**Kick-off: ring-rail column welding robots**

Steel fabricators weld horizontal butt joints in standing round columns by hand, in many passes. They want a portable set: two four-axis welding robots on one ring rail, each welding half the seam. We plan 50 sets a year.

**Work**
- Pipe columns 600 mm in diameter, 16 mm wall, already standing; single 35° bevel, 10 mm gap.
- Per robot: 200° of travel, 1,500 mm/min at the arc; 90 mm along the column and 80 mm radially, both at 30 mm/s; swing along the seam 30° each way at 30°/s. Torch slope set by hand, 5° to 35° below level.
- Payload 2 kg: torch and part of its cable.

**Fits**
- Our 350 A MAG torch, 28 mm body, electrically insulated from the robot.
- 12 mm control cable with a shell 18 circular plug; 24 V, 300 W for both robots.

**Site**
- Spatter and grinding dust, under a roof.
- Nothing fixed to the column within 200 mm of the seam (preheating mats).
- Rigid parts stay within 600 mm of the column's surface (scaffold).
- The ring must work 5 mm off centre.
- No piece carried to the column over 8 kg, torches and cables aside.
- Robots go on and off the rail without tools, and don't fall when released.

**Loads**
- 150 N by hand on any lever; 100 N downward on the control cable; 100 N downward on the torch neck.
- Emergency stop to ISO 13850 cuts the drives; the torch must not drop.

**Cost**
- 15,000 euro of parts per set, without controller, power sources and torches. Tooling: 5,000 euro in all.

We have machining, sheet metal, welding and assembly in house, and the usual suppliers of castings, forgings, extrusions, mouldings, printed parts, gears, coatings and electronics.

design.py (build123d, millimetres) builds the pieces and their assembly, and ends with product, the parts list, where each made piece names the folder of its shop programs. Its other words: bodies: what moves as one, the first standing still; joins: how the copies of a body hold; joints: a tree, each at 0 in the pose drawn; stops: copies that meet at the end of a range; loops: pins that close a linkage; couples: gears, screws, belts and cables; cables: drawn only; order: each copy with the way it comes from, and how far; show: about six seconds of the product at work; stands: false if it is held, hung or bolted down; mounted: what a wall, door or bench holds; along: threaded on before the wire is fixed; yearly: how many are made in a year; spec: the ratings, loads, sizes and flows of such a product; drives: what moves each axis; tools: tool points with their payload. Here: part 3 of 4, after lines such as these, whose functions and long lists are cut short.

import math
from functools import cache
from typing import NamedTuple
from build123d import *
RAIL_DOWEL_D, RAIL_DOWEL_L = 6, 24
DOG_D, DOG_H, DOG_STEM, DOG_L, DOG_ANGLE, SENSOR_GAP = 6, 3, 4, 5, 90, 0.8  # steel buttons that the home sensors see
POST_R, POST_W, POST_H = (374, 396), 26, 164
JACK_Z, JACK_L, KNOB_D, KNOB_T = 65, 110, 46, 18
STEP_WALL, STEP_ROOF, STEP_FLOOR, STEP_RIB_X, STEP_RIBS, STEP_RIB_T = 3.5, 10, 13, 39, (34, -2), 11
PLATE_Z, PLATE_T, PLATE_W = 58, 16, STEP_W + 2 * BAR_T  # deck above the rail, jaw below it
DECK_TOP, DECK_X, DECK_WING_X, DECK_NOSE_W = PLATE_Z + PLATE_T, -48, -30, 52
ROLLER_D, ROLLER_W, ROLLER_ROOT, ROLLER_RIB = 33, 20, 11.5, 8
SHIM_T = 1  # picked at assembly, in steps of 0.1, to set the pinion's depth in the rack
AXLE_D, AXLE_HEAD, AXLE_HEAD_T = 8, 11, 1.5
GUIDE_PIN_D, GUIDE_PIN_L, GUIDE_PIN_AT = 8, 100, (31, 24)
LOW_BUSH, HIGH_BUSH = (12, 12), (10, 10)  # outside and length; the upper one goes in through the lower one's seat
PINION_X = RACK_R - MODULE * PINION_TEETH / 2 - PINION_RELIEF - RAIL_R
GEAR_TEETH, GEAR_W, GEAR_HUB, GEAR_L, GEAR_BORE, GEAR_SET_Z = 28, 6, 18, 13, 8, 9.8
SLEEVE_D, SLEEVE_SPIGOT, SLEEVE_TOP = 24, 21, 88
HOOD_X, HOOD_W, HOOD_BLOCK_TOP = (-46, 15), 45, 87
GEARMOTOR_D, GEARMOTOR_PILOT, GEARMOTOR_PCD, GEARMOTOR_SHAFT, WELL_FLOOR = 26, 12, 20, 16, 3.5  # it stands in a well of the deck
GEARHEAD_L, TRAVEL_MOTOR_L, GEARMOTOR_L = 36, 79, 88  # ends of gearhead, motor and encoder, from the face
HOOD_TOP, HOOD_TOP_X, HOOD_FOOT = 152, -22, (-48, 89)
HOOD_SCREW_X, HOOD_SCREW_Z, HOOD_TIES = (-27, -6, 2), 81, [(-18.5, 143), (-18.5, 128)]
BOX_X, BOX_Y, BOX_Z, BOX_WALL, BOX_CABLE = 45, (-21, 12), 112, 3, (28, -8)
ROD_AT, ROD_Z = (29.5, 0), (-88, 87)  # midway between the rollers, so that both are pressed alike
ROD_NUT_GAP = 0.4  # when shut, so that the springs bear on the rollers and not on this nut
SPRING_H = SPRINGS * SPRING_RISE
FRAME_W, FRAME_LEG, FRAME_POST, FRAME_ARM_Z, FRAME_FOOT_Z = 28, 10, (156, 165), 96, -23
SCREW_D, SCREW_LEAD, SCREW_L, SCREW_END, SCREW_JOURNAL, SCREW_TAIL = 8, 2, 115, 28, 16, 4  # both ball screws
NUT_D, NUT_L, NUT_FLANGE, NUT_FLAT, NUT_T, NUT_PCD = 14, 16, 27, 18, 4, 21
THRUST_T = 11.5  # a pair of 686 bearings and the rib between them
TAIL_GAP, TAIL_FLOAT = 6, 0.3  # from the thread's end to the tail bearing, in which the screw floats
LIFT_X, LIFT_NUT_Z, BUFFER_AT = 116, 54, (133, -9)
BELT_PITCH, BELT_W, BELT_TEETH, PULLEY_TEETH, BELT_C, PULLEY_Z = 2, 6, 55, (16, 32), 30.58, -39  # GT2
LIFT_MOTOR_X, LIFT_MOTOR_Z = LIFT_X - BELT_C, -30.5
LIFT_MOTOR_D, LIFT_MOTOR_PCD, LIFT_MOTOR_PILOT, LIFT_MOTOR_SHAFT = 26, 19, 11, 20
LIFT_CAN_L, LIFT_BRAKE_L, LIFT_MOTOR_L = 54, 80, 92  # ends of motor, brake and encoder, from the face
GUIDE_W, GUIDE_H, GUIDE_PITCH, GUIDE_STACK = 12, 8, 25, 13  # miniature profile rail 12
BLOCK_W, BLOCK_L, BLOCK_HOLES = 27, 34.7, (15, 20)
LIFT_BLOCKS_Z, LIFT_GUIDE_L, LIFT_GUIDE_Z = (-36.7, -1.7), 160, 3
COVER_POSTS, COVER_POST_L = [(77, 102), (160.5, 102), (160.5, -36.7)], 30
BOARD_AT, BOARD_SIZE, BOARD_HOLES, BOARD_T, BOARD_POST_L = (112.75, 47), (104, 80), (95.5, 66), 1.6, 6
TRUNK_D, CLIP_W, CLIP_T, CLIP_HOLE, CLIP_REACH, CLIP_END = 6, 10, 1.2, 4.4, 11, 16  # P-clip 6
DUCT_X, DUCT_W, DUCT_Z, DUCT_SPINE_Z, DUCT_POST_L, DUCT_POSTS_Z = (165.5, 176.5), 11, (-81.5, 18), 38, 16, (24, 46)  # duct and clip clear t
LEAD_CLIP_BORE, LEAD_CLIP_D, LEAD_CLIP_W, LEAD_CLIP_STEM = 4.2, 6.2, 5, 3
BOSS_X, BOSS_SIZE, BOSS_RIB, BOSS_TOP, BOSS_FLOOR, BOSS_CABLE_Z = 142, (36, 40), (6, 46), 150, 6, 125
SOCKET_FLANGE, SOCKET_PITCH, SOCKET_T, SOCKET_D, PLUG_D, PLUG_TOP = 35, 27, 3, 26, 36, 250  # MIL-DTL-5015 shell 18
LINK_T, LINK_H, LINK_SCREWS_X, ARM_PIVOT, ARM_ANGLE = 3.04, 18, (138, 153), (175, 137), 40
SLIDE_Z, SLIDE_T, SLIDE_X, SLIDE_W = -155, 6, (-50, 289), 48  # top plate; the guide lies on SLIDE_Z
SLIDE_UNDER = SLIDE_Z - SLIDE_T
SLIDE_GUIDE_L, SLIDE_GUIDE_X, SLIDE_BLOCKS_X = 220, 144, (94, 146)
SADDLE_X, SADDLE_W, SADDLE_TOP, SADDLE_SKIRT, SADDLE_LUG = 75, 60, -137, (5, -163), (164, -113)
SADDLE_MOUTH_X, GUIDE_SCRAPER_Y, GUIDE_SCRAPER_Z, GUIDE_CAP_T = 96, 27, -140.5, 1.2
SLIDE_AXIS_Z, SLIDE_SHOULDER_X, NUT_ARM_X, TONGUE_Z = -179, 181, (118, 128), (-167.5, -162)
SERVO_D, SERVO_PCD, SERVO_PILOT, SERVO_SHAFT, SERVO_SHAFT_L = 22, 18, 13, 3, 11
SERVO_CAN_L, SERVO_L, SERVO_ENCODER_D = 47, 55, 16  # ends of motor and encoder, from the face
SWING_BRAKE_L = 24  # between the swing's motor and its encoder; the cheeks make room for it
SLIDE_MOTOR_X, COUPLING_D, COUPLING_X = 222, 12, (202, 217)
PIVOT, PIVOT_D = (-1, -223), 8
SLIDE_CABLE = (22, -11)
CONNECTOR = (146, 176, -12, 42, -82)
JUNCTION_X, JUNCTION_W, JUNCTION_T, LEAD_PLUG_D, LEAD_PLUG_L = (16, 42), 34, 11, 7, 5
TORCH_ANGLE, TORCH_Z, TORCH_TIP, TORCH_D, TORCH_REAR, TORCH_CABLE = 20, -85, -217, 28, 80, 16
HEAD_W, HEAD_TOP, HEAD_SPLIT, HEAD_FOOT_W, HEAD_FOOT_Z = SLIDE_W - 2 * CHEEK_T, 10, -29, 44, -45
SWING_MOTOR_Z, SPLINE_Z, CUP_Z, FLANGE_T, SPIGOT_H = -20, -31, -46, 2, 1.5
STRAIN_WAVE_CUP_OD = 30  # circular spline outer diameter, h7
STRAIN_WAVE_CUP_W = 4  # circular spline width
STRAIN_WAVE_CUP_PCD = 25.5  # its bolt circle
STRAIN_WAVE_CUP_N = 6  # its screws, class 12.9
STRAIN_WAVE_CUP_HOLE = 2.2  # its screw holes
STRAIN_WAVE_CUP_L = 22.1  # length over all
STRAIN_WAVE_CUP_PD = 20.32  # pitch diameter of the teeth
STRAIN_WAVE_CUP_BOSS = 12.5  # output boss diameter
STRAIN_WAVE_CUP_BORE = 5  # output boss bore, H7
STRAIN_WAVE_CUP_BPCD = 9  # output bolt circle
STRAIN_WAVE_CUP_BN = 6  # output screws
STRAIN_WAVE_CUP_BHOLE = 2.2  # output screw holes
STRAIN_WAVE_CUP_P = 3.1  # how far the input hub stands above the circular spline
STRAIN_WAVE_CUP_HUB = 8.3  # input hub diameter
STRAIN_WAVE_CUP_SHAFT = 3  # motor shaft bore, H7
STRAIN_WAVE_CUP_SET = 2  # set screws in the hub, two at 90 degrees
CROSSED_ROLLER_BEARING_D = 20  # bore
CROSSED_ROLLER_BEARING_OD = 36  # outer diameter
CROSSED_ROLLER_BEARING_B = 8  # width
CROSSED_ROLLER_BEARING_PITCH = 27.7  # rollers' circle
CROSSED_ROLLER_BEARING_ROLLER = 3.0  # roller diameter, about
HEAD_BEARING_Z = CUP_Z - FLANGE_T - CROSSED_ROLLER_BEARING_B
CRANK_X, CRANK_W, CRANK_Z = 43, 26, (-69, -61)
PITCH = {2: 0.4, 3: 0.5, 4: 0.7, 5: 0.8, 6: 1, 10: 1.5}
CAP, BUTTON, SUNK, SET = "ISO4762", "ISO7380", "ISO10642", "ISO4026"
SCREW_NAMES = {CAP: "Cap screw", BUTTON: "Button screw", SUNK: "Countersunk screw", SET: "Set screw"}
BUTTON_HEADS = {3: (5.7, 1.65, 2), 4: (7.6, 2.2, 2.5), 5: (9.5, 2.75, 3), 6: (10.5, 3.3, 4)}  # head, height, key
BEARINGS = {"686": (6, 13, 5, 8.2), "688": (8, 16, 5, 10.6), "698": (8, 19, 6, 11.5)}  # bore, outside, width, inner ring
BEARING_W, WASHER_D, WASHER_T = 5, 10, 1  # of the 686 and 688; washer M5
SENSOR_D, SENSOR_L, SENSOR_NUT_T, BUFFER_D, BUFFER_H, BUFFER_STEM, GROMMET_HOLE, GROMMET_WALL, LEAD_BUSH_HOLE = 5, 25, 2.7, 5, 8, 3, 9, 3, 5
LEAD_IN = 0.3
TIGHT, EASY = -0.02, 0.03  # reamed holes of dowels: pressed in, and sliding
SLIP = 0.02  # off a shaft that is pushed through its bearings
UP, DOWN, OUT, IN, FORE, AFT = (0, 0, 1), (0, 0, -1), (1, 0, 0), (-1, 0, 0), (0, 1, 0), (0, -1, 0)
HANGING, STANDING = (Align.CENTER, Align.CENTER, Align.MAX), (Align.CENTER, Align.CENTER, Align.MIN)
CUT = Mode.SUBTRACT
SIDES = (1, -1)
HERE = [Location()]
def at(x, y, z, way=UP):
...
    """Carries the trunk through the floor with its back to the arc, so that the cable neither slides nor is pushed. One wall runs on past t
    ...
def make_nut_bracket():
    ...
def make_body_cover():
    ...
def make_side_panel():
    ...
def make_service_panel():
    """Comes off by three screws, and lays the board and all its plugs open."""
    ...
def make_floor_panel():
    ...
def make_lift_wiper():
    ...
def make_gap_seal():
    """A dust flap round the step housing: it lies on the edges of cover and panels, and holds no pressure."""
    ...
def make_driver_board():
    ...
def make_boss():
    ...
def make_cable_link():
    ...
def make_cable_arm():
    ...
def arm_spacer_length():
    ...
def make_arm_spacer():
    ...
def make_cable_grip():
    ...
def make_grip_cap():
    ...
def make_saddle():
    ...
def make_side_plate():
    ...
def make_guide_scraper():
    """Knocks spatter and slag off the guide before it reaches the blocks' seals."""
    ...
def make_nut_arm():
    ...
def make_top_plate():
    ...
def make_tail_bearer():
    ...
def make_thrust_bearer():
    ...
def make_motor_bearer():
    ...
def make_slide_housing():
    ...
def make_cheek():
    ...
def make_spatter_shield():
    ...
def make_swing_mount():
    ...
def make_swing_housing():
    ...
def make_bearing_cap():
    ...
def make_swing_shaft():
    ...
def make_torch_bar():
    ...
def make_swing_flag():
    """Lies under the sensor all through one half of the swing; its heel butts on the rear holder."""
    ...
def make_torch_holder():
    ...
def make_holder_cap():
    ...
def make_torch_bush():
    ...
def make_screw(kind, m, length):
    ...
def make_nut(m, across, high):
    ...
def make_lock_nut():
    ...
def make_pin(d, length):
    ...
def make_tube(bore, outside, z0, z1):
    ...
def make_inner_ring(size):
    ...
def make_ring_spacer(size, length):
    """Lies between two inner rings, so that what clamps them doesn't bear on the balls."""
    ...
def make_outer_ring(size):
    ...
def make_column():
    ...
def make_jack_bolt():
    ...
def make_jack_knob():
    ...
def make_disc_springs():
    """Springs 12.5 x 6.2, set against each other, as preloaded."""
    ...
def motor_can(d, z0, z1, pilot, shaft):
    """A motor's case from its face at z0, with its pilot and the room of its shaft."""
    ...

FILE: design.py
def make_can(d, z0, z1):
    with BuildPart() as can:
        motor_can(d, z0, z1, 0, 0)
    return can.part


def make_motor(d, length, pilot, shaft, screws):
    with BuildPart() as motor:
        motor_can(d, 0, length, pilot, shaft)
        holes(screws.places, screws.m, screws.grip, screws.length + 1.5)
    return motor.part


def make_motor_shaft(d, length, flat):
    with BuildPart() as shaft:
        pegs(HERE, d, -14.9, length)
        block(d / 2 - flat, d, -d, d, -length, -3, CUT)
    return shaft.part


def make_guide(length):
    half = GUIDE_W / 2
    count = int((length - 10) // GUIDE_PITCH) + 1
    tops = [at((k - (count - 1) / 2) * GUIDE_PITCH, 0, GUIDE_H) for k in range(count)]
    with BuildPart() as guide:
        along_x(outline([(side * y, z) for side in SIDES for y, z in [(half, 0), (half, 4.5), (half - 1, 5.5), (half, 6.5), (half, GUIDE_H)][::side]]), -length / 2, length / 2)
        holes(tops, 3.5, 0, GUIDE_H)
        holes(tops, GUIDE_COUNTERBORE, 0, GUIDE_H - GUIDE_SCREW_GRIP)
    return guide.part


def make_guide_block():
    half = GUIDE_W / 2 + 0.04
    with BuildPart() as carriage:
        block(-11, 11, -BLOCK_W / 2, BLOCK_W / 2, 3, GUIDE_STACK)
        block(-BLOCK_L / 2, BLOCK_L / 2, 0.3 - BLOCK_W / 2, BLOCK_W / 2 - 0.3, 3, GUIDE_STACK - 0.4)
        along_x(outline([(side * y, z) for side in SIDES for y, z in [(half, 0), (half, 4.52), (half - 0.98, 5.5), (half, 6.48), (half, GUIDE_H + 0.04)][::side]]), -BLOCK_L, BLOCK_L, CUT)
        holes(BLOCK_TAPS, 3, 0, 3.8)
    return carriage.part


def make_ball_screw():
    r, journal, tail, tip = SCREW_D / 2, BEARINGS["686"][0] / 2, SCREW_TAIL / 2, SCREW_L + TAIL_GAP + BEARING_W + 0.5
    floating, root, shoulder = journal - SLIP / 4, r - 0.6, SCREW_L + TAIL_GAP - TAIL_FLOAT
    with BuildPart() as screw:
        turned([(0, -SCREW_END), (tail, -SCREW_END), (tail, -SCREW_JOURNAL), (journal, -SCREW_JOURNAL), (journal, 0), (r, 0), (r, SCREW_L),
                (root, SCREW_L), (root, shoulder), (floating, shoulder), (floating, tip - 0.5), (floating - 0.5, tip), (0, tip)])
        block(tail - 0.5, r, -r, r, -SCREW_END, -SCREW_JOURNAL - 3, CUT)
    return screw.part


def make_ball_nut():
    with BuildPart() as nut:
        pegs(HERE, NUT_FLANGE, 0, NUT_T)
        Box(NUT_FLANGE, NUT_FLAT, 2 * NUT_T, mode=Mode.INTERSECT)
        pegs(HERE, NUT_D, NUT_T - NUT_L, 0)
        holes(HERE, SCREW_D, -NUT_L, NUT_T)
        through(NUT_SCREWS)
    return nut.part


def make_bearing_nut():
    with BuildPart() as nut:
        along_z(hexagon(10), 0.5, 3.5)
        Cylinder(BEARINGS["686"][3] / 2, 0.5, align=STANDING)
        Hole(3)
    return nut.part


BELT_RADII = [teeth * BELT_PITCH / (2 * math.pi) for teeth in PULLEY_TEETH]
BELT_LEAN = math.asin((BELT_RADII[0] - BELT_RADII[1]) / BELT_C)
BELT_RUN = BELT_C * math.cos(BELT_LEAN)
BELT_LAND, BELT_BACK, BELT_TOOTH = 0.254, 0.376, [(0.68, 0), (0.48, 0.47), (0.22, 0.7)]
PULLEY_FACE, PULLEY_FLANGE, PULLEY_HUB, PULLEY_L = 7, 0.75, 13, 13.5
PULLEY_SET = Screws(SET, 3, 4, 0, [at(SCREW_TAIL / 2 - 0.5 + 4, 0, 2.5 - PULLEY_L, OUT)])
COUPLING_SETS = [Screws(SET, 3, 4, 0, [at(r + 4, 0, z, OUT)]) for r, z in ((SCREW_TAIL / 2 - 0.5, -3.5), (SERVO_SHAFT / 2 - 0.3, -11.5))]


def on_belt(s, h):
    """The point s along the pitch line from the top of the small pulley, and h outside it."""
    (r1, r2), a = BELT_RADII, BELT_LEAN
    wrap = r2 * (math.pi - 2 * a)
    if s < BELT_RUN:
        return (r1 + h) * math.sin(a) + s * math.cos(a), (r1 + h) * math.cos(a) - s * math.sin(a)
    if s < BELT_RUN + wrap:
        t = math.pi / 2 - a - (s - BELT_RUN) / r2
        return BELT_C + (r2 + h) * math.cos(t), (r2 + h) * math.sin(t)
    s -= BELT_RUN + wrap
    if s < BELT_RUN:
        return BELT_C + (r2 + h) * math.sin(a) - s * math.cos(a), -(r2 + h) * math.cos(a) - s * math.sin(a)
    t = a - math.pi / 2 - (s - BELT_RUN) / r1
    return (r1 + h) * math.cos(t), (r1 + h) * math.sin(t)


def pulley_turn(k):
    """How far a pulley is turned to take the belt's teeth."""
    x, y = on_belt(((BELT_TEETH - 2, BELT_TEETH // 2)[k] + 0.5) * BELT_PITCH, 0)
    return math.degrees(math.atan2(y, x - k * BELT_C)) % (360 / PULLEY_TEETH[k])


def make_belt():
    tooth = [(-u, depth) for u, depth in BELT_TOOTH] + BELT_TOOTH[::-1]
    r1, r2 = [r + BELT_BACK for r in BELT_RADII]
    (x1, y1), (x2, y2) = on_belt(0, BELT_BACK), on_belt(BELT_RUN, BELT_BACK)
    with BuildPart() as belt:
        with BuildSketch():
            with BuildLine():
                Line((x1, y1), (x2, y2))
                ThreePointArc((x2, y2), (BELT_C + r2, 0), (x2, -y2))
                Line((x2, -y2), (x1, -y1))
                ThreePointArc((x1, -y1), (-r1, 0), (x1, y1))
            make_face()
            add(outline([on_belt((k + 0.5) * BELT_PITCH + u, -BELT_LAND - depth) for k in range(BELT_TEETH) for u, depth in tooth][::-1]), mode=CUT)
        extrude(amount=BELT_W / 2, both=True)
    return belt.part


def make_pulley(teeth):
    r = teeth * BELT_PITCH / (2 * math.pi) - BELT_LAND - 0.02
    rim, low = max(r + 1.6, PULLEY_HUB / 2), -PULLEY_FLANGE - PULLEY_FACE
    with BuildPart() as pulley:
        turned([(SCREW_TAIL / 2, 0), (rim, 0), (rim, -PULLEY_FLANGE), (r, -PULLEY_FLANGE), (r, low), (rim, low), (rim, low - PULLEY_FLANGE), (PULLEY_HUB / 2 - 0.1, low - PULLEY_FLANGE),
                (PULLEY_HUB / 2 - 0.1, -PULLEY_L), (SCREW_TAIL / 2, -PULLEY_L)])
        holes(circle_of(2 * r - 0.1, teeth, -PULLEY_FLANGE), 1.45, 0, PULLEY_FACE)
        holes(PULLEY_SET.places, 3, -2, 5)
    return pulley.part


def make_coupling():
    length = COUPLING_X[1] - COUPLING_X[0]
    with BuildPart() as coupling:
        pegs(HERE, COUPLING_D, 0, length)
        holes(HERE, SCREW_TAIL, 0, length / 2)
        holes(HERE, SERVO_SHAFT, 0, length)
        for z in (-6.3, -7.5, -8.7):
            turned([(4, z - 0.25), (COUPLING_D, z - 0.25), (COUPLING_D, z + 0.25), (4, z + 0.25)], CUT)
        for screw in COUPLING_SETS:
            holes(screw.places, 3, -2, 5)
    return coupling.part


def make_strain_wave_cup_circular_spline():
    with BuildPart() as ring:
        Cylinder(STRAIN_WAVE_CUP_OD / 2, STRAIN_WAVE_CUP_W, align=(Align.CENTER, Align.CENTER, Align.MIN))
        chamfer(ring.edges().filter_by(GeomType.CIRCLE), 0.01 * STRAIN_WAVE_CUP_OD)
        Hole(0.501 * STRAIN_WAVE_CUP_PD)  # the fine teeth (0.2 to 1 mm high) are drawn as smooth faces
        with PolarLocations(STRAIN_WAVE_CUP_PCD / 2, STRAIN_WAVE_CUP_N):
            Hole(STRAIN_WAVE_CUP_HOLE / 2)
    return ring.part


def make_strain_wave_cup_flexspline():
    r, t = 0.4965 * STRAIN_WAVE_CUP_PD, 0.012 * STRAIN_WAVE_CUP_PD  # outside radius and wall of the cup
    low, b = STRAIN_WAVE_CUP_P + STRAIN_WAVE_CUP_W - STRAIN_WAVE_CUP_L, STRAIN_WAVE_CUP_BOSS / 2
    with BuildPart() as cup:
        with BuildSketch(Plane.XZ):
            with BuildLine():
                Polyline((0, low), (b, low), (b, low + t / 2), (r - 4 * t, low + t / 2), (r - t / 2, low + 4 * t), (r - t / 2, -t), (r, 0), (r, STRAIN_WAVE_CUP_W),
                         (r - 1.5 * t, STRAIN_WAVE_CUP_W), (r - 1.5 * t, -t), (r - 1.5 * t, low + 4.5 * t), (r - 4.5 * t, low + 1.5 * t), (b, low + 1.5 * t), (b, low + 7 * t), (0, low + 7 * t), close=True)
            make_face()
        revolve(axis=Axis.Z)
        Hole(STRAIN_WAVE_CUP_BORE / 2)
        with PolarLocations(STRAIN_WAVE_CUP_BPCD / 2, STRAIN_WAVE_CUP_BN):
            Hole(STRAIN_WAVE_CUP_BHOLE / 2)
    return cup.part


def make_strain_wave_cup_wave_generator():
    ball, mid = 0.07 * STRAIN_WAVE_CUP_PD, 0.41 * STRAIN_WAVE_CUP_PD  # balls of the thin bearing and their circle; its ellipse (a few tenths) isn't drawn
    up = (Align.CENTER, Align.CENTER, Align.MAX)
    with BuildPart() as plug:
        with Locations((0, 0, STRAIN_WAVE_CUP_W - 0.3)):
            Cylinder(0.475 * STRAIN_WAVE_CUP_PD, STRAIN_WAVE_CUP_W - 0.3, align=up)
        with BuildSketch(Plane.XY.offset(STRAIN_WAVE_CUP_W)):  # gap between the races, where the balls show
            Circle(mid + 0.4 * ball)
            Circle(mid - 0.4 * ball, mode=Mode.SUBTRACT)
        extrude(amount=-STRAIN_WAVE_CUP_W / 2, mode=Mode.SUBTRACT)
        with Locations((0, 0, STRAIN_WAVE_CUP_W / 2)):
            with PolarLocations(mid, 23):
                Sphere(ball / 2)
        with Locations((0, 0, STRAIN_WAVE_CUP_W + STRAIN_WAVE_CUP_P)):
            Cylinder(STRAIN_WAVE_CUP_HUB / 2, STRAIN_WAVE_CUP_W + STRAIN_WAVE_CUP_P, align=up)
            Hole(STRAIN_WAVE_CUP_SHAFT / 2)
        with Locations(Location((0, -STRAIN_WAVE_CUP_HUB / 4, STRAIN_WAVE_CUP_W + STRAIN_WAVE_CUP_P / 2), (90, 0, 0)), Location((STRAIN_WAVE_CUP_HUB / 4, 0, STRAIN_WAVE_CUP_W + STRAIN_WAVE_CUP_P / 2), (0, 90, 0))):
            Cylinder(STRAIN_WAVE_CUP_SET / 2, STRAIN_WAVE_CUP_HUB / 2, mode=Mode.SUBTRACT)
    return plug.part


def make_crossed_roller_bearing_outer_ring():
    p, h, c = CROSSED_ROLLER_BEARING_PITCH / 2, CROSSED_ROLLER_BEARING_ROLLER * 0.707, CROSSED_ROLLER_BEARING_B / 2
    outside = CROSSED_ROLLER_BEARING_OD / 2
    with BuildPart() as ring:  # the V is the rollers' track
        turned([(p + 0.25, 0), (outside, 0), (outside, 2 * c), (p + 0.25, 2 * c), (p + 0.25, c + h), (p + 0.25 + h, c), (p + 0.25, c - h)])
        chamfer(ring.edges().filter_by(GeomType.CIRCLE).group_by(SortBy.RADIUS)[-1], 0.1 * c)
    return ring.part


def make_crossed_roller_bearing_inner_ring():
    p, h, c = CROSSED_ROLLER_BEARING_PITCH / 2, CROSSED_ROLLER_BEARING_ROLLER * 0.707, CROSSED_ROLLER_BEARING_B / 2
    bore = CROSSED_ROLLER_BEARING_D / 2
    with BuildPart() as ring:  # the row of crossed rollers is drawn as one ridge on this ring
        turned([(bore, 0), (p - 0.25, 0), (p - 0.25, c - h), (p, c - h), (p + h, c), (p, c + h), (p - 0.25, c + h), (p - 0.25, 2 * c), (bore, 2 * c)])
        chamfer(ring.edges().filter_by(GeomType.CIRCLE).group_by(SortBy.RADIUS)[0], 0.1 * c)
    return ring.part


def make_guide_bush(outside, length):
    bore, r = (GUIDE_PIN_D + 2 * SLIP) / 2, (outside - TIGHT) / 2
    with BuildPart() as bush:
        turned([(bore + LEAD_IN, 0), (r, 0), (r, LEAD_IN - length), (r - LEAD_IN, -length), (bore, -length), (bore, -LEAD_IN)])
    return bush.part


def make_home_dog():
    r, stem = DOG_D / 2, DOG_STEM / 2
    with BuildPart() as dog:
        turned([(0, DOG_H), (r - 0.2, DOG_H), (r, DOG_H - 0.2), (r, 0), (stem, 0), (stem, LEAD_IN - DOG_L), (stem - LEAD_IN, -DOG_L), (0, -DOG_L)])
    return dog.part


def make_guide_cap():
    r = (GUIDE_COUNTERBORE - TIGHT) / 2
    with BuildPart() as cap:
        turned([(0, 0), (r, 0), (r, LEAD_IN - GUIDE_CAP_T), (r - LEAD_IN, -GUIDE_CAP_T), (0, -GUIDE_CAP_T)])
    return cap.part


def make_standoff(length, male):
    with BuildPart() as post:
        along_z(hexagon(5), 0, length)
        holes([at(0, 0, length)], 3, 0, min(7, length - 1.2))
        if male:
            pegs(HERE, 3, 0, 5.5)
        else:
            holes([at(0, 0, 0, DOWN)], 3, 0, 7)
    return post.part


def make_buffer():
    with BuildPart() as buffer:
        turned([(0, -4), (BUFFER_STEM / 2, -4), (BUFFER_STEM / 2 + 0.2, -3), (BUFFER_STEM / 2 + 0.2, 0), (BUFFER_D / 2, 0), (BUFFER_D / 2, BUFFER_H, 1), (0, BUFFER_H)])
    return buffer.part


def make_grommet():
    r, barb = GROMMET_HOLE / 2 + 0.1, -GROMMET_WALL
    with BuildPart() as grommet:
        turned([(3.3, barb - 1.5), (r - 0.4, barb - 1.5), (r + 0.4, barb), (r, barb), (r, 0), (6, 0), (6, 1.5, 1), (3.3, 1.5)])
    return grommet.part


def make_lead_bush():
    r = LEAD_BUSH_HOLE / 2 + 0.1
    with BuildPart() as bush:
        turned([(1.3, -18.5), (2, -18.5), (2, -8), (r, -7), (r, 0), (3.7, 0), (3.7, 1, 0.5), (1.3, 1)])
    return bush.part


def make_p_clip():
    r, bend = (TRUNK_D + CLIP_T) / 2, 1 + CLIP_T / 2  # to the middle of the band: the loop, and the upper leg's bend
    middle, leg = r + CLIP_T / 2, CLIP_GRIP - CLIP_T / 2
    fall = math.degrees(math.asin((middle - leg - bend) / (r + bend)))
    knee = polar(r + bend, fall)[0]
    with BuildPart() as band:
        with BuildLine(Plane.XZ) as path:
            Line((CLIP_END, CLIP_T / 2), (0, CLIP_T / 2))
            CenterArc((0, middle), r, -90, -270 - fall)
            CenterArc((knee, leg + bend), bend, 180 - fall, 90 + fall)
            Line((knee, leg), (CLIP_END, leg))
        with BuildSketch(Plane((CLIP_END, 0, CLIP_T / 2), x_dir=FORE, z_dir=IN)):
            Rectangle(CLIP_W, CLIP_T)
        sweep(path=path.line)
        holes([Pos(CLIP_REACH, 0, CLIP_GRIP)], CLIP_HOLE, 0, CLIP_GRIP)
        fillet(band.edges().filter_by(Axis.Z).group_by(Axis.X)[-1], 0.4 * CLIP_W)
    return band.part


def make_lead_clip():
    r, eye = LEAD_CLIP_D / 2, [at(0, LEAD_CLIP_W / 2, LEAD_CLIP_D / 2, FORE)]
    with BuildPart() as clip:
        pegs(eye, LEAD_CLIP_D, 0, LEAD_CLIP_W)
        block(-r, r, -LEAD_CLIP_W / 2, LEAD_CLIP_W / 2, 0, r)
        holes(eye, LEAD_CLIP_BORE, 0, LEAD_CLIP_W)
        block(-0.7, 0.7, -LEAD_CLIP_W, LEAD_CLIP_W, r, 2 * r, CUT)
        pegs(HERE, LEAD_CLIP_STEM + 0.15, 0, 5)
    return clip.part


def make_thumb_screw(m, d, high, length, shoulder=0, face=0):
    """Face is the radius on which the head bears, where a wide head has a narrower one."""
    point = 0.6 * PITCH[m]
    with BuildPart() as screw:
        turned([(0, -length), (m / 2 - point, -length), (m / 2, point - length), (m / 2, 0), (face or 0.4 * d, 0), (d / 2, 0.1 * d), (d / 2, high, 1.5), (0, high)])
        if shoulder:
            pegs(HERE, PIVOT_D - 0.04, 0, shoulder)
        socket(high, BUTTON_HEADS[m][2], m / 2)
    return screw.part


SOCKET_THREAD, SOCKET_BARREL, PLUG_Z = 28.6, 17, 6.5  # 1 1/8-18 UNEF


def make_socket():
    with BuildPart() as receptacle:
        along_z(oblong(-SOCKET_FLANGE / 2, SOCKET_FLANGE / 2, -SOCKET_FLANGE / 2, SOCKET_FLANGE / 2, 4), 0, SOCKET_T)
        pegs(HERE, SOCKET_THREAD, -SOCKET_BARREL, 0)
        pegs(HERE, SOCKET_D, 0, 7)
        holes([at(a * SOCKET_PITCH / 2, b * SOCKET_PITCH / 2, SOCKET_T) for a in SIDES for b in SIDES], 3.2, 0, SOCKET_T)
    return receptacle.part


def make_plug():
    r, top = PLUG_D / 2, PLUG_TOP - BOSS_TOP
    with BuildPart() as plug:
        turned([(SOCKET_THREAD / 2, PLUG_Z), (r - 1, PLUG_Z), (r, PLUG_Z + 1), (r, 26), (r - 1.5, 28), (r - 1.5, top - 16), (r - 0.5, top - 15), (r - 0.5, top - 5), (r - 4, top - 2),
                (8.5, top - 2), (7.5, top + 10), (0, top + 10), (0, SOCKET_BARREL), (SOCKET_THREAD / 2, SOCKET_BARREL)])
        holes(circle_of(PLUG_D + 1.6, 18, 26), 3, 0, 26 - PLUG_Z - 3)
    return plug.part


def make_slide_connector():
    x0, x1, y0, y1, top = CONNECTOR
    with BuildPart() as connector:
        along_z(oblong(x0, x1, y0, y1, 3), SADDLE_LUG[1], top)
        through(CONNECTOR_SCREW, top - SADDLE_LUG[1])
    return connector.part


def make_junction_block():
    with BuildPart() as junction:
        along_z(oblong(*JUNCTION_X, -JUNCTION_W / 2, JUNCTION_W / 2, 0.5), SLIDE_UNDER - JUNCTION_T, SLIDE_UNDER)
        pegs(JUNCTION_PLUGS.values(), LEAD_PLUG_D, -LEAD_PLUG_L, 0)
        through(JUNCTION_SCREWS)
    return junction.part


TORCH_NOSE, NECK_END, DIFFUSER_END, NOZZLE_Z, TIP_END = -72, -146, -162, (-196, -128), -198


def make_torch_body():
    r = TORCH_D / 2
    with BuildPart() as body:
        turned([(0, TORCH_NOSE + 13), (7, TORCH_NOSE + 13), (7, TORCH_NOSE), (r - 1, TORCH_NOSE), (r, TORCH_NOSE + 1), (r, TORCH_REAR - 8), (TORCH_CABLE / 2 + 1, TORCH_REAR), (0, TORCH_REAR)])
    return body.part


def make_torch_neck():
    seat = NOZZLE_Z[1] + 2
    with BuildPart() as neck:
        turned([(0, TORCH_NOSE + 12), (7, TORCH_NOSE + 12), (7, TORCH_NOSE), (9, TORCH_NOSE), (9, -92), (13, -93), (13, -111), (9, -112), (9, seat), (7, seat),
                (7, NECK_END), (5, NECK_END), (5, NECK_END + 9), (0, NECK_END + 9)])
    return neck.part


def make_nozzle_insulator():
    """Keeps the welding current off the nozzle."""
    rear = NOZZLE_Z[1]
    with BuildPart() as insulator:
        turned([(7, rear + 2), (11, rear + 2), (11, rear), (9, rear), (9, NECK_END), (7, NECK_END)])
    return insulator.part


def make_gas_diffuser():
    with BuildPart() as diffuser:
        turned([(2, NECK_END + 8), (5, NECK_END + 8), (5, NECK_END), (6.5, NECK_END), (6.5, DIFFUSER_END), (3, DIFFUSER_END), (3, DIFFUSER_END + 9), (2, DIFFUSER_END + 9)])
        holes([at(0, 0, NECK_END - 4, way) for way in (OUT, FORE)], 2, -7, 7)
    return diffuser.part


def make_gas_nozzle():
    front, rear = NOZZLE_Z
    with BuildPart() as nozzle:
        turned([(9, rear), (11, rear), (11, front + 22), (8, front), (6.5, front), (9, front + 22)])
    return nozzle.part


def make_contact_tip():
    # with the wire that stands out of it
    with BuildPart() as tip:
        turned([(0, DIFFUSER_END + 8), (3, DIFFUSER_END + 8), (3, DIFFUSER_END), (4, DIFFUSER_END), (4, TIP_END + 8), (2, TIP_END), (0.6, TIP_END), (0.6, TORCH_TIP), (0, TORCH_TIP)])
    return tip.part


def make_draw_rod():
    with BuildPart() as rod:
        pegs(HERE, 6, 0, ROD_Z[1] - ROD_Z[0])
    return rod.part


# ================================================================ where each copy goes: role: (piece, places)
def fastened(screws):
    return f"{SCREW_NAMES[screws.kind]} M{screws.m}x{screws.length}", screws.places


def bearings(role, size, places):
    return {f"{role} inner": (f"Bearing {size} inner ring", places), f"{role} outer": (f"Bearing {size} outer ring", places)}


def sensor(role, place, nut_at):
    return {role: ("Home sensor", [place]), f"{role} nut": ("Sensor nut", [place * Pos(0, 0, nut_at)])}


def ball_screw(role, place, nut):
    return {f"{role} screw": ("Ball screw", [place]), f"{role} nut": ("Ball nut", [nut]), f"{role} nut screws": fastened(NUT_SCREWS.within([nut])),
            f"{role} lock nut": ("Bearing nut", [place * at(0, 0, -THRUST_T, DOWN)]),
            **bearings(f"{role} front", "686", [place * Pos(0, 0, -BEARING_W)]), **bearings(f"{role} back", "686", [place * Pos(0, 0, -THRUST_T)]),
            f"{role} spacer": ("Screw spacer", [place * Pos(0, 0, BEARING_W - THRUST_T)]), **bearings(f"{role} tail", "686", [place * Pos(0, 0, SCREW_L + TAIL_GAP)])}


def roller(k, frame):
    axle = frame * at(0, 0, 0, OUT)
    return {f"lug {k}": ("Roller lug", [frame]), f"lug screws {k}": fastened(LUG_SCREWS.within([frame])), f"lug dowels {k}": ("Dowel 3x10", within([frame], within(LUG_DOWELS, [Pos(0, 0, -5)]))),
            f"roller {k}": ("Roller", [axle]), f"axle {k}": ("Roller pin", [axle]), f"shim {k}": ("Roller shim", [axle * Pos(0, 0, ROLLER_W / 2)]),
            **bearings(f"near {k}", "698", [axle * Pos(0, 0, ROLLER_RIB / 2)]), **bearings(f"far {k}", "698", [axle * Pos(0, 0, -ROLLER_W / 2)]),
            f"spacer {k}": ("Roller spacer", [axle * Pos(0, 0, -ROLLER_RIB / 2)]), f"washer {k}": ("Washer M5", [axle * at(0, 0, -ROLLER_W / 2, DOWN)]), f"axle screw {k}": fastened(AXLE_SCREW.within([axle]))}


ROLLERS = TOP_ROLLERS + JAW_ROLLERS
PULLEYS = [Pos(x, 0, PULLEY_Z) * Rot(0, 0, pulley_turn(k)) for k, x in enumerate((LIFT_MOTOR_X, LIFT_X))]
SLIDE_SHAFTS = Rot(0, 0, 90)  # the flats of screw and motor look down, at the coupling's set screws
COUPLING = at(COUPLING_X[0], 0, SLIDE_AXIS_Z, IN) * SLIDE_SHAFTS
SWING_MOTOR, REDUCER = HEAD * Pos(0, 0, SWING_MOTOR_Z), HEAD * Pos(0, 0, SPLINE_Z)

RING = {
    "rail": ("Rail half", HERE), "rail dowels": ("Dowel 6x24", within(RAIL_DOWELS, [Pos(0, 0, -RAIL_DOWEL_L / 2)])),
    "rack": ("Rack", HERE), "rack screws": fastened(RACK_SCREWS), "rack dowel": ("Dowel 4x20", [RACK_DOWEL * Pos(0, 0, -20)]), "dog": ("Home dog", [TRAVEL_DOG]),
    "splice": ("Splice plate", HERE), "own screws": fastened(SPLICE_OWN), "other screws": fastened(SPLICE_OTHER),
}
for n, stay in enumerate(STAYS):
    RING |= {f"stay {n}": ("Stay", [stay]), f"stay screws {n}": fastened(STAY_SCREWS.within([stay])), f"post {n}": ("Jack post", [stay]), f"post screws {n}": fastened(POST_SCREWS.within([stay])),
             f"bolts {n}": ("Jack bolt", within([stay], JACKS)), f"knobs {n}": ("Jack knob", within([stay], JACKS)),
             f"jack nuts {n}": ("Thin nut M10", within([stay], [at(POST_R[0], 0, side * JACK_Z, IN) for side in SIDES]))}

ROBOT = {
    # carriage
    "step": ("Step housing", HERE), "bars": ("Side bar", BARS), "bar screws": fastened(BAR_SCREWS.within(BARS)), "pad": ("Rest pad", HERE), "pad screws": fastened(PAD_SCREWS),
    "deck": ("Deck", HERE), "deck screws": fastened(DECK_SCREWS.within(BARS)), "deck dowels": ("Dowel 4x10", within(DECK_DOWELS, [Pos(0, 0, -STEP_WALL)])),
    "top scrapers": ("Scraper", TOP_SCRAPERS), "top scraper screws": fastened(SCRAPER_SCREWS), **sensor("travel sensor", TRAVEL_SENSOR, PLATE_Z - SENSOR_NUT_T - TRAVEL_SENSOR.position.Z),
    **{role: fit for k, frame in enumerate(ROLLERS) for role, fit in roller(k, frame).items()},
    # rail clamp
    "jaw": ("Jaw", HERE), "guide pins": ("Guide pin", GUIDE_PINS), "low bushes": ("Lower guide bush", LOW_BUSHES), "high bushes": ("Upper guide bush", HIGH_BUSHES),
    "jaw scrapers": ("Scraper", JAW_SCRAPERS), "jaw scraper screws": fastened(JAW_SCRAPER_SCREWS),
    "rod": ("Draw rod", [Pos(*ROD_AT, ROD_Z[1])]), "yoke": ("Yoke", HERE), "rod nut": ("Thin nut M6", [Pos(*ROD_AT, ROD_NUT_GAP - PLATE_Z)]),
    "springs": ("Disc spring stack", [Pos(*ROD_AT, -DECK_TOP)]), "spring nut": ("Lock nut M6", [at(*ROD_AT, -DECK_TOP - SPRING_H, DOWN)]),
    "clamp block": ("Clamp block", HERE), "clamp screws": fastened(CLAMP_SCREWS), "cam": ("Eccentric", [CAM]), "lever": ("Clamp lever", [CAM * LEVER_IN_CAM]),
    # travel drive
    "sleeve": ("Pinion sleeve", [Pos(PINION_X, 0, 0)]), "pinion": ("Pinion shaft", [Pos(PINION_X, 0, 0)]),
    **bearings("pinion low", "688", [Pos(PINION_X, 0, PLATE_Z)]), **bearings("pinion high", "688", [Pos(PINION_X, 0, SLEEVE_TOP - BEARING_W)]),

    "pinion spacer": ("Pinion spacer", [Pos(PINION_X, 0, PLATE_Z + BEARING_W)]), "pinion washer": ("Washer M5", [Pos(PINION_X, 0, SLEEVE_TOP)]),
    "pinion screw": fastened(PINION_SCREW.within([Pos(PINION_X, 0, 0)])),
    "shaft gear": ("Transfer gear", [SHAFT_GEAR]), "shaft gear screw": fastened(GEAR_SET.within([SHAFT_GEAR])),
    "motor gear": ("Transfer gear", [MOTOR_GEAR]), "motor gear screw": fastened(GEAR_SET.within([MOTOR_GEAR])),
    "case": ("Gear case", HERE), "case screws": fastened(CASE_SCREWS), "hood block": ("Hood block", HERE), "hood block screws": fastened(HOOD_BLOCK_SCREWS),
    "gearhead": ("Travel gearhead", [GEARMOTOR]), "travel motor": ("Travel motor", [GEARMOTOR]), "travel encoder": ("Travel encoder", [GEARMOTOR]),
    "travel shaft": ("Travel motor shaft", [GEARMOTOR * Rot(0, 0, 180 / GEAR_TEETH)]), "gearmotor screws": fastened(GEARMOTOR_SCREWS.within([GEARMOTOR])),
    "hood": ("Upper bracket", HERE), "hood screws": fastened(HOOD_SCREWS), "ties": ("Spacer M3x45", [at(x, -HOOD_W / 2, z, FORE) for x, z in HOOD_TIES]), "tie screws": fastened(TIE_SCREWS),
    "lead bush": ("Lead bush", [LEAD_BUSH]), "box": ("Terminal box", HERE), "box screws": fastened(BOX_SCREWS), "box grommet": ("Cable bush", [at(*BOX_CABLE, HOOD_TOP)]),
    # body
    "frame": ("Body frame", HERE), "body screws": fastened(BODY_SCREWS), "body dowels": ("Dowel 4x10", within(BODY_DOWELS, [Pos(0, 0, -6)])), "gap seal": ("Gap seal", HERE),
    "cover": ("Body cover", HERE), "side panel": ("Side panel", HERE), "service panel": ("Service panel", HERE),
    "cover posts": ("Standoff M3x30", COVER_POST_AT), "cover screws": fastened(COVER_SCREWS),
    "floor": ("Floor panel", HERE), "floor posts": ("Standoff M3x20", FLOOR_POST_AT), "floor screws": fastened(FLOOR_SCREWS), "floor knob": ("Floor knob", [FLOOR_KNOB]), "wiper": ("Lift wiper", HERE),
    "fixed clip": ("P-clip", [FIXED_CLIP]), "fixed clip screw": fastened(FIXED_CLIP_SCREW), "lead clips": ("Lead clip", LEAD_CLIPS),
    "board": ("Driver board", [BOARD]), "board posts": ("Standoff M3x6", BOARD_POST_AT), "board screws": fastened(BOARD_SCREWS),
    "boss": ("Boss", HERE), "boss screws": fastened(BOSS_SCREWS), "boss grommet": ("Cable bush", [at(BOSS_X - BOSS_SIZE[0] / 2, 0, BOSS_CABLE_Z, IN)]),
    "socket": ("Control socket", [Pos(BOSS_X, 0, BOSS_TOP)]), "socket screws": fastened(SOCKET_SCREWS), "plug": ("Control plug", [Pos(BOSS_X, 0, BOSS_TOP)]),
    "links": ("Cable link", [Pos(0, side * (BOSS_SIZE[1] + LINK_T) / 2, 0) for side in SIDES]), "link screws": fastened(LINK_SCREWS),
    "cable arm": ("Cable arm", [CABLE_ARM]), "arm spacer": ("Arm spacer", [CABLE_ARM * at(0, -arm_spacer_length() / 2, 0, FORE)]), "arm screws": fastened(ARM_SCREWS.within([CABLE_ARM])),
    "grip": ("Cable grip", [CABLE_ARM]), "grip screws": fastened(GRIP_SCREWS.within([CABLE_ARM])),
    "grip cap": ("Grip cap", [CABLE_ARM]), "grip cap screws": fastened(GRIP_CAP_SCREWS.within([CABLE_ARM])),
    # lift
    "drive plate": ("Drive plate", HERE), "drive plate screws": fastened(DRIVE_PLATE_SCREWS), **ball_screw("lift", LIFT_SCREW * Rot(0, 0, pulley_turn(1)), LIFT_NUT),
    "lift motor": ("Lift motor", [LIFT_MOTOR]), "lift brake": ("Lift brake", [LIFT_MOTOR]), "lift encoder": ("Lift encoder", [LIFT_MOTOR]),
    "lift shaft": ("Lift motor shaft", [LIFT_MOTOR * Rot(0, 0, pulley_turn(0))]), "lift motor screws": fastened(LIFT_MOTOR_SCREWS.within([LIFT_MOTOR])),
    "small pulley": ("Motor pulley", PULLEYS[:1]), "small pulley screw": fastened(PULLEY_SET.within(PULLEYS[:1])),
    "large pulley": ("Screw pulley", PULLEYS[1:]), "large pulley screw": fastened(PULLEY_SET.within(PULLEYS[1:])),
    "belt": ("Timing belt", [Pos(LIFT_MOTOR_X, 0, PULLEY_Z - PULLEY_FLANGE - PULLEY_FACE / 2)]),
    "lift blocks": ("Lift guide block", LIFT_BLOCKS), "lift block screws": fastened(LIFT_BLOCK_SCREWS),
    "lift guide": ("Lift guide", [LIFT_GUIDE * Pos(LIFT_GUIDE_Z, 0, 0)]), "lift guide screws": fastened(LIFT_GUIDE_SCREWS),
    "lift bar": ("Lift bar", HERE), "bracket": ("Nut bracket", HERE), "bracket screws": fastened(BRACKET_SCREWS), "lift dog": ("Home dog", [LIFT_DOG]),
    "duct posts": ("Standoff M3x16", DUCT_POST_AT), "duct": ("Cable duct", HERE), "duct screw": fastened(DUCT_SCREW), "moving clip": ("P-clip", [MOVING_CLIP]), "moving clip screw": fastened(MOVING_CLIP_SCREW),
    "low buffer": ("Buffer", LIFT_BUFFERS[:1]), "high buffer": ("Buffer", LIFT_BUFFERS[1:]), **sensor("lift sensor", LIFT_SENSOR, LIFT_SENSOR.position.X - FRAME_POST[0]),
    # slide
    "saddle": ("Saddle", HERE), "foot screws": fastened(FOOT_SCREWS), "side plate": ("Side plate", HERE), "side screws": fastened(SIDE_SCREWS), "side knobs": ("Side knob", SIDE_KNOBS.places),
    "guide scrapers": ("Guide scraper", GUIDE_SCRAPERS), "guide scraper screws": fastened(GUIDE_SCRAPER_SCREWS.within(GUIDE_SCRAPERS)),
    "nut arm": ("Nut arm", HERE), "nut arm screw": fastened(NUT_ARM_SCREW), "connector": ("Slide connector", HERE), "connector screw": fastened(CONNECTOR_SCREW),
    "slide blocks": ("Slide guide block", SLIDE_BLOCKS), "slide block screws": fastened(SLIDE_BLOCK_SCREWS),
    "top plate": ("Top plate", HERE), "slide guide": ("Slide guide", [Pos(SLIDE_GUIDE_X, 0, SLIDE_Z)]), "slide guide screws": fastened(SLIDE_GUIDE_SCREWS),
    "guide caps": ("Guide cap", within(SLIDE_GUIDE_SCREWS.places, [Pos(0, 0, GUIDE_H - GUIDE_SCREW_GRIP)])), "junction": ("Junction block", HERE), "junction screws": fastened(JUNCTION_SCREWS),
    "thrust bearer": ("Thrust bearer", HERE), "thrust screws": fastened(THRUST_SCREWS),
    "tail bearer": ("Tail bearer", HERE), "tail screws": fastened(TAIL_SCREWS), "motor bearer": ("Motor bearer", HERE), "bearer screws": fastened(BEARER_SCREWS),
    **ball_screw("slide", SLIDE_SCREW * SLIDE_SHAFTS, SLIDE_NUT), "coupling": ("Coupling", [COUPLING]),
    "coupling screws": fastened(COUPLING_SETS[0]._replace(places=within([COUPLING], [screw.places[0] for screw in COUPLING_SETS]))),
    "slide motor": ("Servo motor", [SLIDE_MOTOR]), "slide encoder": ("Servo encoder", [SLIDE_MOTOR]), "slide shaft": ("Servo shaft", [SLIDE_MOTOR * Rot(0, 0, -90)]),
    "slide motor screws": fastened(SERVO_SCREWS.within([SLIDE_MOTOR])),
    "tail buffer": ("Buffer", SLIDE_BUFFERS[:1]), "motor buffer": ("Buffer", SLIDE_BUFFERS[1:]), **sensor("slide sensor", SLIDE_SENSOR, SLIDE_SENSOR.position.Z - SLIDE_UNDER),
    "housing": ("Slide housing", HERE), "housing screws": fastened(TROUGH_SCREWS._replace(places=TROUGH_SCREWS.places + TROUGH_SIDE_SCREWS.places)), "slide grommet": ("Cable bush", [at(*SLIDE_CABLE, SLIDE_Z + 1)]),
    "cheeks": ("Cheek", CHEEKS), "cheek screws": fastened(CHEEK_SCREWS.within(CHEEKS)), "shield": ("Spatter shield", HERE), "shield screws": fastened(SHIELD_SCREWS.within(CHEEKS)),
    # swing head
    "mount": ("Swing mount", [HEAD]), "pivot knobs": ("Pivot knob", within([HEAD], PIVOT_KNOBS)), "angle knobs": ("Quadrant knob", within([HEAD], ANGLE_KNOBS)),
    "swing housing": ("Swing housing", [HEAD]), "head screws": fastened(HEAD_SCREWS.within([HEAD])),
    "swing motor": ("Swing motor", [SWING_MOTOR]), "swing brake": ("Swing brake", [SWING_MOTOR]), "swing encoder": ("Swing encoder", [SWING_MOTOR]), "swing rotor": ("Swing motor shaft", [SWING_MOTOR]),
    "swing motor screws": fastened(SERVO_SCREWS.within([SWING_MOTOR])),
    "wave": ("Wave generator", [REDUCER]), "wave screw": fastened(WAVE_SET.within([HEAD])), "spline": ("Circular spline", [REDUCER]), "spline screws": fastened(SPLINE_SCREWS.within([HEAD])),
    "cup": ("Flexspline", [REDUCER]), "cup screws": fastened(CUP_SCREWS.within([HEAD])), "swing shaft": ("Swing shaft", [HEAD]),
    **{f"swing {ring}": (f"Swing bearing {ring} ring", [HEAD * Pos(0, 0, HEAD_BEARING_Z)]) for ring in ("inner", "outer")},
    "bearing cap": ("Bearing cap", [HEAD]), "bearing cap screws": fastened(BEARING_CAP_SCREWS.within([HEAD])), "key plugs": fastened(KEY_PLUGS.within([HEAD])),
    **sensor("swing sensor", HEAD * SWING_SENSOR, HEAD_FOOT_Z - SWING_SENSOR.position.Z),
    # torch
    "torch bar": ("Torch bar", [HEAD]), "torch bar screws": fastened(CRANK_SCREWS.within([HEAD])), "torch bar dowels": ("Dowel 3x10", within([HEAD], within(CRANK_DOWELS, [Pos(0, 0, -5)]))),
    "swing pin": ("Dowel 4x16", [HEAD * SWING_PIN * Pos(0, 0, CRANK_Z[0] - CRANK_Z[1])]), "flag": ("Swing flag", [HEAD]), "flag screw": fastened(FLAG_SCREW.within([HEAD])),
    "holders": ("Torch holder", within([HEAD], HOLDERS)), "holder screws": fastened(HOLDER_SCREWS.within(within([HEAD], HOLDERS))),
    "caps": ("Holder cap", within([HEAD], HOLDERS)), "cap screws": fastened(CAP_SCREWS.within(within([HEAD], HOLDERS))),
    "bushes": ("Torch bush", within(within([HEAD], HOLDERS), [at(0, 0, 0, OUT)])),
    "torch": ("Torch body", [HEAD * TORCH]), "neck": ("Torch neck", [HEAD * TORCH]), "insulator": ("Nozzle insulator", [HEAD * TORCH]), "diffuser": ("Gas diffuser", [HEAD * TORCH]),
    "nozzle": ("Gas nozzle", [HEAD * TORCH]), "tip": ("Contact tip", [HEAD * TORCH]),
}


class Kit:
    """One half of the ring or one robot: the copies that it has, by role."""
    places = {}  # piece: places of all its copies

    def __init__(self, name, frame, table):
        self.name, self.frame, self.roles = name, frame, {}
        for role, (piece, places) in table.items():
            known = Kit.places.setdefault(piece, [])
            self.roles[role] = [(f"{piece}-{len(known) + 1 + k}", frame * place) for k, place in enumerate(places)]
            known += [place for _, place in self.roles[role]]

    def __call__(self, roles):
        return [name for role in roles.split(", ") for name, _ in self.roles[role]]

    def point(self, *xyz, frame=Location()):
        return [round(v, 3) for v in (self.frame * frame * Pos(*xyz)).position]

    def way(self, vector, frame=Location()):
        return turned_vector(self.frame * frame, vector)

    def put(self, roles, way=UP, frame=Location(), travel=40):
        return [{"put": self(roles), "from": self.way(way, frame), "travel": travel}]

    def each(self, role, way=UP, travel=30):
        """Steps for the copies of a role, each along an axis of its own."""
        steps = {}
        for name, place in self.roles[role]:
            steps.setdefault(tuple(turned_vector(place, way)), []).append(name)
        return [{"put": names, "from": list(vector), "travel": travel} for vector, names in steps.items()]

    def via(self, roles, *moves):
        """A step whose copies come in against several moves."""
        return [{"put": self(roles), "path": [self.way(move) for move in moves]}]

    def one_by_one(self, role, way, travel):
        return [{"put": [name], "from": self.way(way), "travel": travel} for name in self(role)]

    def group(self, name, steps, *moves, frame=Location()):
        """Steps that are done aside; the group then comes in against moves."""
        name = f"{self.name} {name}"
        return [{"group": name, "steps": steps}, {"put": [f"@{name}"], "path": [self.way(move, frame) for move in moves]}]


def turned_vector(place, vector):
    return [round(v, 5) + 0.0 for v in (place * Pos(*vector)).position - place.position]


HALF_KITS = [Kit(name, frame, RING) for name, frame in zip(("right half", "left half"), HALVES)]
ROBOT_KITS = [Kit(name, frame, ROBOT) for name, frame in zip(("right", "left"), ROBOTS)]


def copies(name, piece):
    return [place * piece for place in Kit.places[name]]


if __name__ == "__main__":
    assembly = Compound(children=[
        Location() * make_column(),  # Column-1
        *copies("Rail half", make_rail_half()),  # Rail half
        *copies("Rack", make_rack()),  # Rack
        *copies("Home dog", make_home_dog()),  # Home dog
        *copies("Splice plate", make_splice_plate()),  # Splice plate
        *copies("Stay", make_stay()),  # Stay
        *copies("Jack post", make_jack_post()),  # Jack post
        *copies("Jack bolt", make_jack_bolt()),  # Jack bolt
        *copies("Jack knob", make_jack_knob()),  # Jack knob
        *copies("Thin nut M10", make_nut(10, 16, 5)),  # Thin nut M10
        *copies("Step housing", make_step_housing()),  # Step housing
        *copies("Rest pad", make_rest_pad()),  # Rest pad
        *copies("Lower guide bush", make_guide_bush(*LOW_BUSH)),  # Lower guide bush
        *copies("Upper guide bush", make_guide_bush(*HIGH_BUSH)),  # Upper guide bush
        *copies("Side bar", make_side_bar()),  # Side bar
        *copies("Deck", make_deck()),  # Deck
        *copies("Scraper", make_scraper()),  # Scraper
        *copies("Home sensor", make_pin(SENSOR_D, SENSOR_L)),  # Home sensor
        *copies("Sensor nut", make_nut(SENSOR_D, 8, SENSOR_NUT_T)),  # Sensor nut
        *copies("Roller lug", make_roller_lug()),  # Roller lug
        *copies("Roller", make_roller()),  # Roller
        *copies("Roller pin", make_roller_pin()),  # Roller pin
        *copies("Roller shim", make_tube(AXLE_D + 0.05, 14, 0, SHIM_T)),  # Roller shim
        *copies("Roller spacer", make_ring_spacer("698", ROLLER_RIB)),  # Roller spacer
        *copies("Washer M5", make_tube(5.3, WASHER_D, 0, WASHER_T)),  # Washer M5
        *copies("Jaw", make_jaw()),  # Jaw
        *copies("Guide pin", make_pin(GUIDE_PIN_D, GUIDE_PIN_L)),  # Guide pin
        *copies("Draw rod", make_draw_rod()),  # Draw rod
        *copies("Yoke", make_yoke()),  # Yoke
        *copies("Thin nut M6", make_nut(6, 10, 3.2)),  # Thin nut M6
        *copies("Disc spring stack", make_disc_springs()),  # Disc spring stack
        *copies("Lock nut M6", make_lock_nut()),  # Lock nut M6
        *copies("Clamp block", make_clamp_block()),  # Clamp block
        *copies("Eccentric", make_eccentric()),  # Eccentric
        *copies("Clamp lever", make_clamp_lever()),  # Clamp lever
        *copies("Pinion sleeve", make_pinion_sleeve()),  # Pinion sleeve
        *copies("Pinion shaft", make_pinion_shaft()),  # Pinion shaft
        *copies("Pinion spacer", make_ring_spacer("688", SLEEVE_TOP - PLATE_Z - 2 * BEARING_W)),  # Pinion spacer
        *copies("Transfer gear", make_transfer_gear()),  # Transfer gear
        *copies("Gear case", make_gear_case()),  # Gear case
        *copies("Hood block", make_hood_block()),  # Hood block
        *copies("Travel gearhead", make_motor(GEARMOTOR_D, GEARHEAD_L, GEARMOTOR_PILOT, GEAR_BORE, GEARMOTOR_SCREWS)),  # Travel gearhead
        *copies("Travel motor", make_can(GEARMOTOR_D, GEARHEAD_L, TRAVEL_MOTOR_L)),  # Travel motor
        *copies("Travel encoder", make_can(GEARMOTOR_D, TRAVEL_MOTOR_L, GEARMOTOR_L)),  # Travel encoder
        *copies("Travel motor shaft", make_motor_shaft(GEAR_BORE, GEARMOTOR_SHAFT, 0.5)),  # Travel motor shaft
        *copies("Upper bracket", make_upper_bracket()),  # Upper bracket
        *copies("Spacer M3x45", make_standoff(HOOD_W, False)),  # Spacer M3x45
        *copies("Terminal box", make_terminal_box()),  # Terminal box
        *copies("Cable bush", make_grommet()),  # Cable bush
        *copies("Body frame", make_body_frame()),  # Body frame
        *copies("Gap seal", make_gap_seal()),  # Gap seal
        *copies("Body cover", make_body_cover()),  # Body cover
        *copies("Side panel", make_side_panel()),  # Side panel
        *copies("Service panel", make_service_panel()),  # Service panel
        *copies("Standoff M3x30", make_standoff(COVER_POST_L, True)),  # Standoff M3x30
        *copies("Floor panel", make_floor_panel()),  # Floor panel
        *copies("Standoff M3x20", make_standoff(FLOOR_POST_L, True)),  # Standoff M3x20
        *copies("Floor knob", make_thumb_screw(3, 12, 7.5, 6)),  # Floor knob
        *copies("Lift wiper", make_lift_wiper()),  # Lift wiper
        *copies("Driver board", make_driver_board()),  # Driver board
        *copies("Standoff M3x6", make_standoff(BOARD_POST_L, True)),  # Standoff M3x6
        *copies("P-clip", make_p_clip()),  # P-clip
        *copies("Lead clip", make_lead_clip()),  # Lead clip
        *copies("Lead bush", make_lead_bush()),  # Lead bush
        *copies("Boss", make_boss()),  # Boss
        *copies("Control socket", make_socket()),  # Control socket
        *copies("Control plug", make_plug()),  # Control plug
        *copies("Cable link", make_cable_link()),  # Cable link
        *copies("Cable arm", make_cable_arm()),  # Cable arm
        *copies("Arm spacer", make_arm_spacer()),  # Arm spacer
        *copies("Cable grip", make_cable_grip()),  # Cable grip
        *copies("Grip cap", make_grip_cap()),  # Grip cap
        *copies("Drive plate", make_drive_plate()),  # Drive plate
        *copies("Ball screw", make_ball_screw()),  # Ball screw
        *copies("Ball nut", make_ball_nut()),  # Ball nut
        *copies("Bearing nut", make_bearing_nut()),  # Bearing nut
        *copies("Screw spacer", make_ring_spacer("686", THRUST_T - 2 * BEARING_W)),  # Screw spacer
        *copies("Lift motor", make_motor(LIFT_MOTOR_D, LIFT_CAN_L, LIFT_MOTOR_PILOT, SCREW_TAIL, LIFT_MOTOR_SCREWS)),  # Lift motor
        *copies("Lift brake", make_can(LIFT_MOTOR_D, LIFT_CAN_L, LIFT_BRAKE_L)),  # Lift brake
        *copies("Lift encoder", make_can(LIFT_MOTOR_D, LIFT_BRAKE_L, LIFT_MOTOR_L)),  # Lift encoder
        *copies("Lift motor shaft", make_motor_shaft(SCREW_TAIL, LIFT_MOTOR_SHAFT, 0.5)),  # Lift motor shaft
        *copies("Motor pulley", make_pulley(PULLEY_TEETH[0])),  # Motor pulley
        *copies("Screw pulley", make_pulley(PULLEY_TEETH[1])),  # Screw pulley
        *copies("Timing belt", make_belt()),  # Timing belt
        *copies("Lift guide block", make_guide_block()),  # Lift guide block
        *copies("Lift guide", make_guide(LIFT_GUIDE_L)),  # Lift guide
        *copies("Lift bar", make_lift_bar()),  # Lift bar
        *copies("Standoff M3x16", make_standoff(DUCT_POST_L, True)),  # Standoff M3x16
        *copies("Cable duct", make_cable_duct()),  # Cable duct
        *copies("Nut bracket", make_nut_bracket()),  # Nut bracket
        *copies("Buffer", make_buffer()),  # Buffer
        *copies("Saddle", make_saddle()),  # Saddle
        *copies("Side plate", make_side_plate()),  # Side plate
        *copies("Side knob", make_thumb_screw(SIDE_KNOBS.m, 16, 6, SIDE_KNOBS.length)),  # Side knob
        *copies("Guide scraper", make_guide_scraper()),  # Guide scraper
        *copies("Nut arm", make_nut_arm()),  # Nut arm
        *copies("Slide connector", make_slide_connector()),  # Slide connector
        *copies("Slide guide block", make_guide_block()),  # Slide guide block
        *copies("Top plate", make_top_plate()),  # Top plate
        *copies("Slide guide", make_guide(SLIDE_GUIDE_L)),  # Slide guide
        *copies("Guide cap", make_guide_cap()),  # Guide cap
        *copies("Junction block", make_junction_block()),  # Junction block
        *copies("Tail bearer", make_tail_bearer()),  # Tail bearer
        *copies("Thrust bearer", make_thrust_bearer()),  # Thrust bearer
        *copies("Motor bearer", make_motor_bearer()),  # Motor bearer
        *copies("Coupling", make_coupling()),  # Coupling

        *copies("Servo motor", make_motor(SERVO_D, SERVO_CAN_L, SERVO_PILOT, SERVO_SHAFT, SERVO_SCREWS)),  # Servo motor
        *copies("Servo encoder", make_can(SERVO_ENCODER_D, SERVO_CAN_L, SERVO_L)),  # Servo encoder
        *copies("Servo shaft", make_motor_shaft(SERVO_SHAFT, SERVO_SHAFT_L, 0.3)),  # Servo shaft
        *copies("Swing motor", make_motor(SERVO_D, SERVO_CAN_L, SERVO_PILOT, SERVO_SHAFT, SERVO_SCREWS)),  # Swing motor
        *copies("Swing brake", make_can(SERVO_D, SERVO_CAN_L, SERVO_CAN_L + SWING_BRAKE_L)),  # Swing brake
        *copies("Swing encoder", make_can(SERVO_ENCODER_D, SERVO_CAN_L + SWING_BRAKE_L, SERVO_L + SWING_BRAKE_L)),  # Swing encoder
        *copies("Swing motor shaft", make_motor_shaft(SERVO_SHAFT, SERVO_SHAFT_L, 0.3)),  # Swing motor shaft
        *copies("Slide housing", make_slide_housing()),  # Slide housing
        *copies("Cheek", make_cheek()),  # Cheek
        *copies("Spatter shield", make_spatter_shield()),  # Spatter shield
        *copies("Swing mount", make_swing_mount()),  # Swing mount
        *copies("Pivot knob", make_thumb_screw(6, 20, 8, 12, 5.5)),  # Pivot knob
        *copies("Quadrant knob", make_thumb_screw(6, 40, 8, 12, 5.5, 8)),  # Quadrant knob
        *copies("Swing housing", make_swing_housing()),  # Swing housing
        *copies("Wave generator", make_strain_wave_cup_wave_generator()),  # Wave generator
        *copies("Circular spline", make_strain_wave_cup_circular_spline()),  # Circular spline
        *copies("Flexspline", make_strain_wave_cup_flexspline()),  # Flexspline
        *copies("Swing shaft", make_swing_shaft()),  # Swing shaft
        *copies("Swing bearing inner ring", make_crossed_roller_bearing_inner_ring()),  # Swing bearing inner ring
        *copies("Swing bearing outer ring", make_crossed_roller_bearing_outer_ring()),  # Swing bearing outer ring
        *copies("Bearing cap", make_bearing_cap()),  # Bearing cap
        *copies("Torch bar", make_torch_bar()),  # Torch bar
        *copies("Swing flag", make_swing_flag()),  # Swing flag
        *copies("Torch holder", make_torch_holder()),  # Torch holder
        *copies("Holder cap", make_holder_cap()),  # Holder cap
        *copies("Torch bush", make_torch_bush()),  # Torch bush
        *copies("Torch body", make_torch_body()),  # Torch body
        *copies("Torch neck", make_torch_neck()),  # Torch neck
        *copies("Nozzle insulator", make_nozzle_insulator()),  # Nozzle insulator
        *copies("Gas diffuser", make_gas_diffuser()),  # Gas diffuser
        *copies("Gas nozzle", make_gas_nozzle()),  # Gas nozzle
        *copies("Contact tip", make_contact_tip()),  # Contact tip
        *copies("Bearing 686 inner ring", make_inner_ring("686")),  # Bearing 686 inner ring
        *copies("Bearing 686 outer ring", make_outer_ring("686")),  # Bearing 686 outer ring
        *copies("Bearing 688 inner ring", make_inner_ring("688")),  # Bearing 688 inner ring
        *copies("Bearing 688 outer ring", make_outer_ring("688")),  # Bearing 688 outer ring
        *copies("Bearing 698 inner ring", make_inner_ring("698")),  # Bearing 698 inner ring
        *copies("Bearing 698 outer ring", make_outer_ring("698")),  # Bearing 698 outer ring
        *copies("Button screw M3x6", make_screw(BUTTON, 3, 6)),  # Button screw M3x6
        *copies("Button screw M3x8", make_screw(BUTTON, 3, 8)),  # Button screw M3x8
        *copies("Button screw M4x8", make_screw(BUTTON, 4, 8)),  # Button screw M4x8
        *copies("Button screw M5x12", make_screw(BUTTON, 5, 12)),  # Button screw M5x12
        *copies("Button screw M6x20", make_screw(BUTTON, 6, 20)),  # Button screw M6x20
        *copies("Cap screw M2x5", make_screw(CAP, 2, 5)),  # Cap screw M2x5
        *copies("Cap screw M2x6", make_screw(CAP, 2, 6)),  # Cap screw M2x6
        *copies("Cap screw M2x8", make_screw(CAP, 2, 8)),  # Cap screw M2x8
        *copies("Cap screw M3x5", make_screw(CAP, 3, 5)),  # Cap screw M3x5
        *copies("Cap screw M3x8", make_screw(CAP, 3, 8)),  # Cap screw M3x8
        *copies("Cap screw M3x12", make_screw(CAP, 3, 12)),  # Cap screw M3x12
        *copies("Cap screw M3x16", make_screw(CAP, 3, 16)),  # Cap screw M3x16
        *copies("Cap screw M3x20", make_screw(CAP, 3, 20)),  # Cap screw M3x20
        *copies("Cap screw M3x30", make_screw(CAP, 3, 30)),  # Cap screw M3x30
        *copies("Cap screw M4x16", make_screw(CAP, 4, 16)),  # Cap screw M4x16
        *copies("Cap screw M4x20", make_screw(CAP, 4, 20)),  # Cap screw M4x20
        *copies("Cap screw M4x25", make_screw(CAP, 4, 25)),  # Cap screw M4x25
        *copies("Cap screw M4x30", make_screw(CAP, 4, 30)),  # Cap screw M4x30
        *copies("Cap screw M5x16", make_screw(CAP, 5, 16)),  # Cap screw M5x16
        *copies("Cap screw M5x40", make_screw(CAP, 5, 40)),  # Cap screw M5x40
        *copies("Cap screw M6x20", make_screw(CAP, 6, 20)),  # Cap screw M6x20
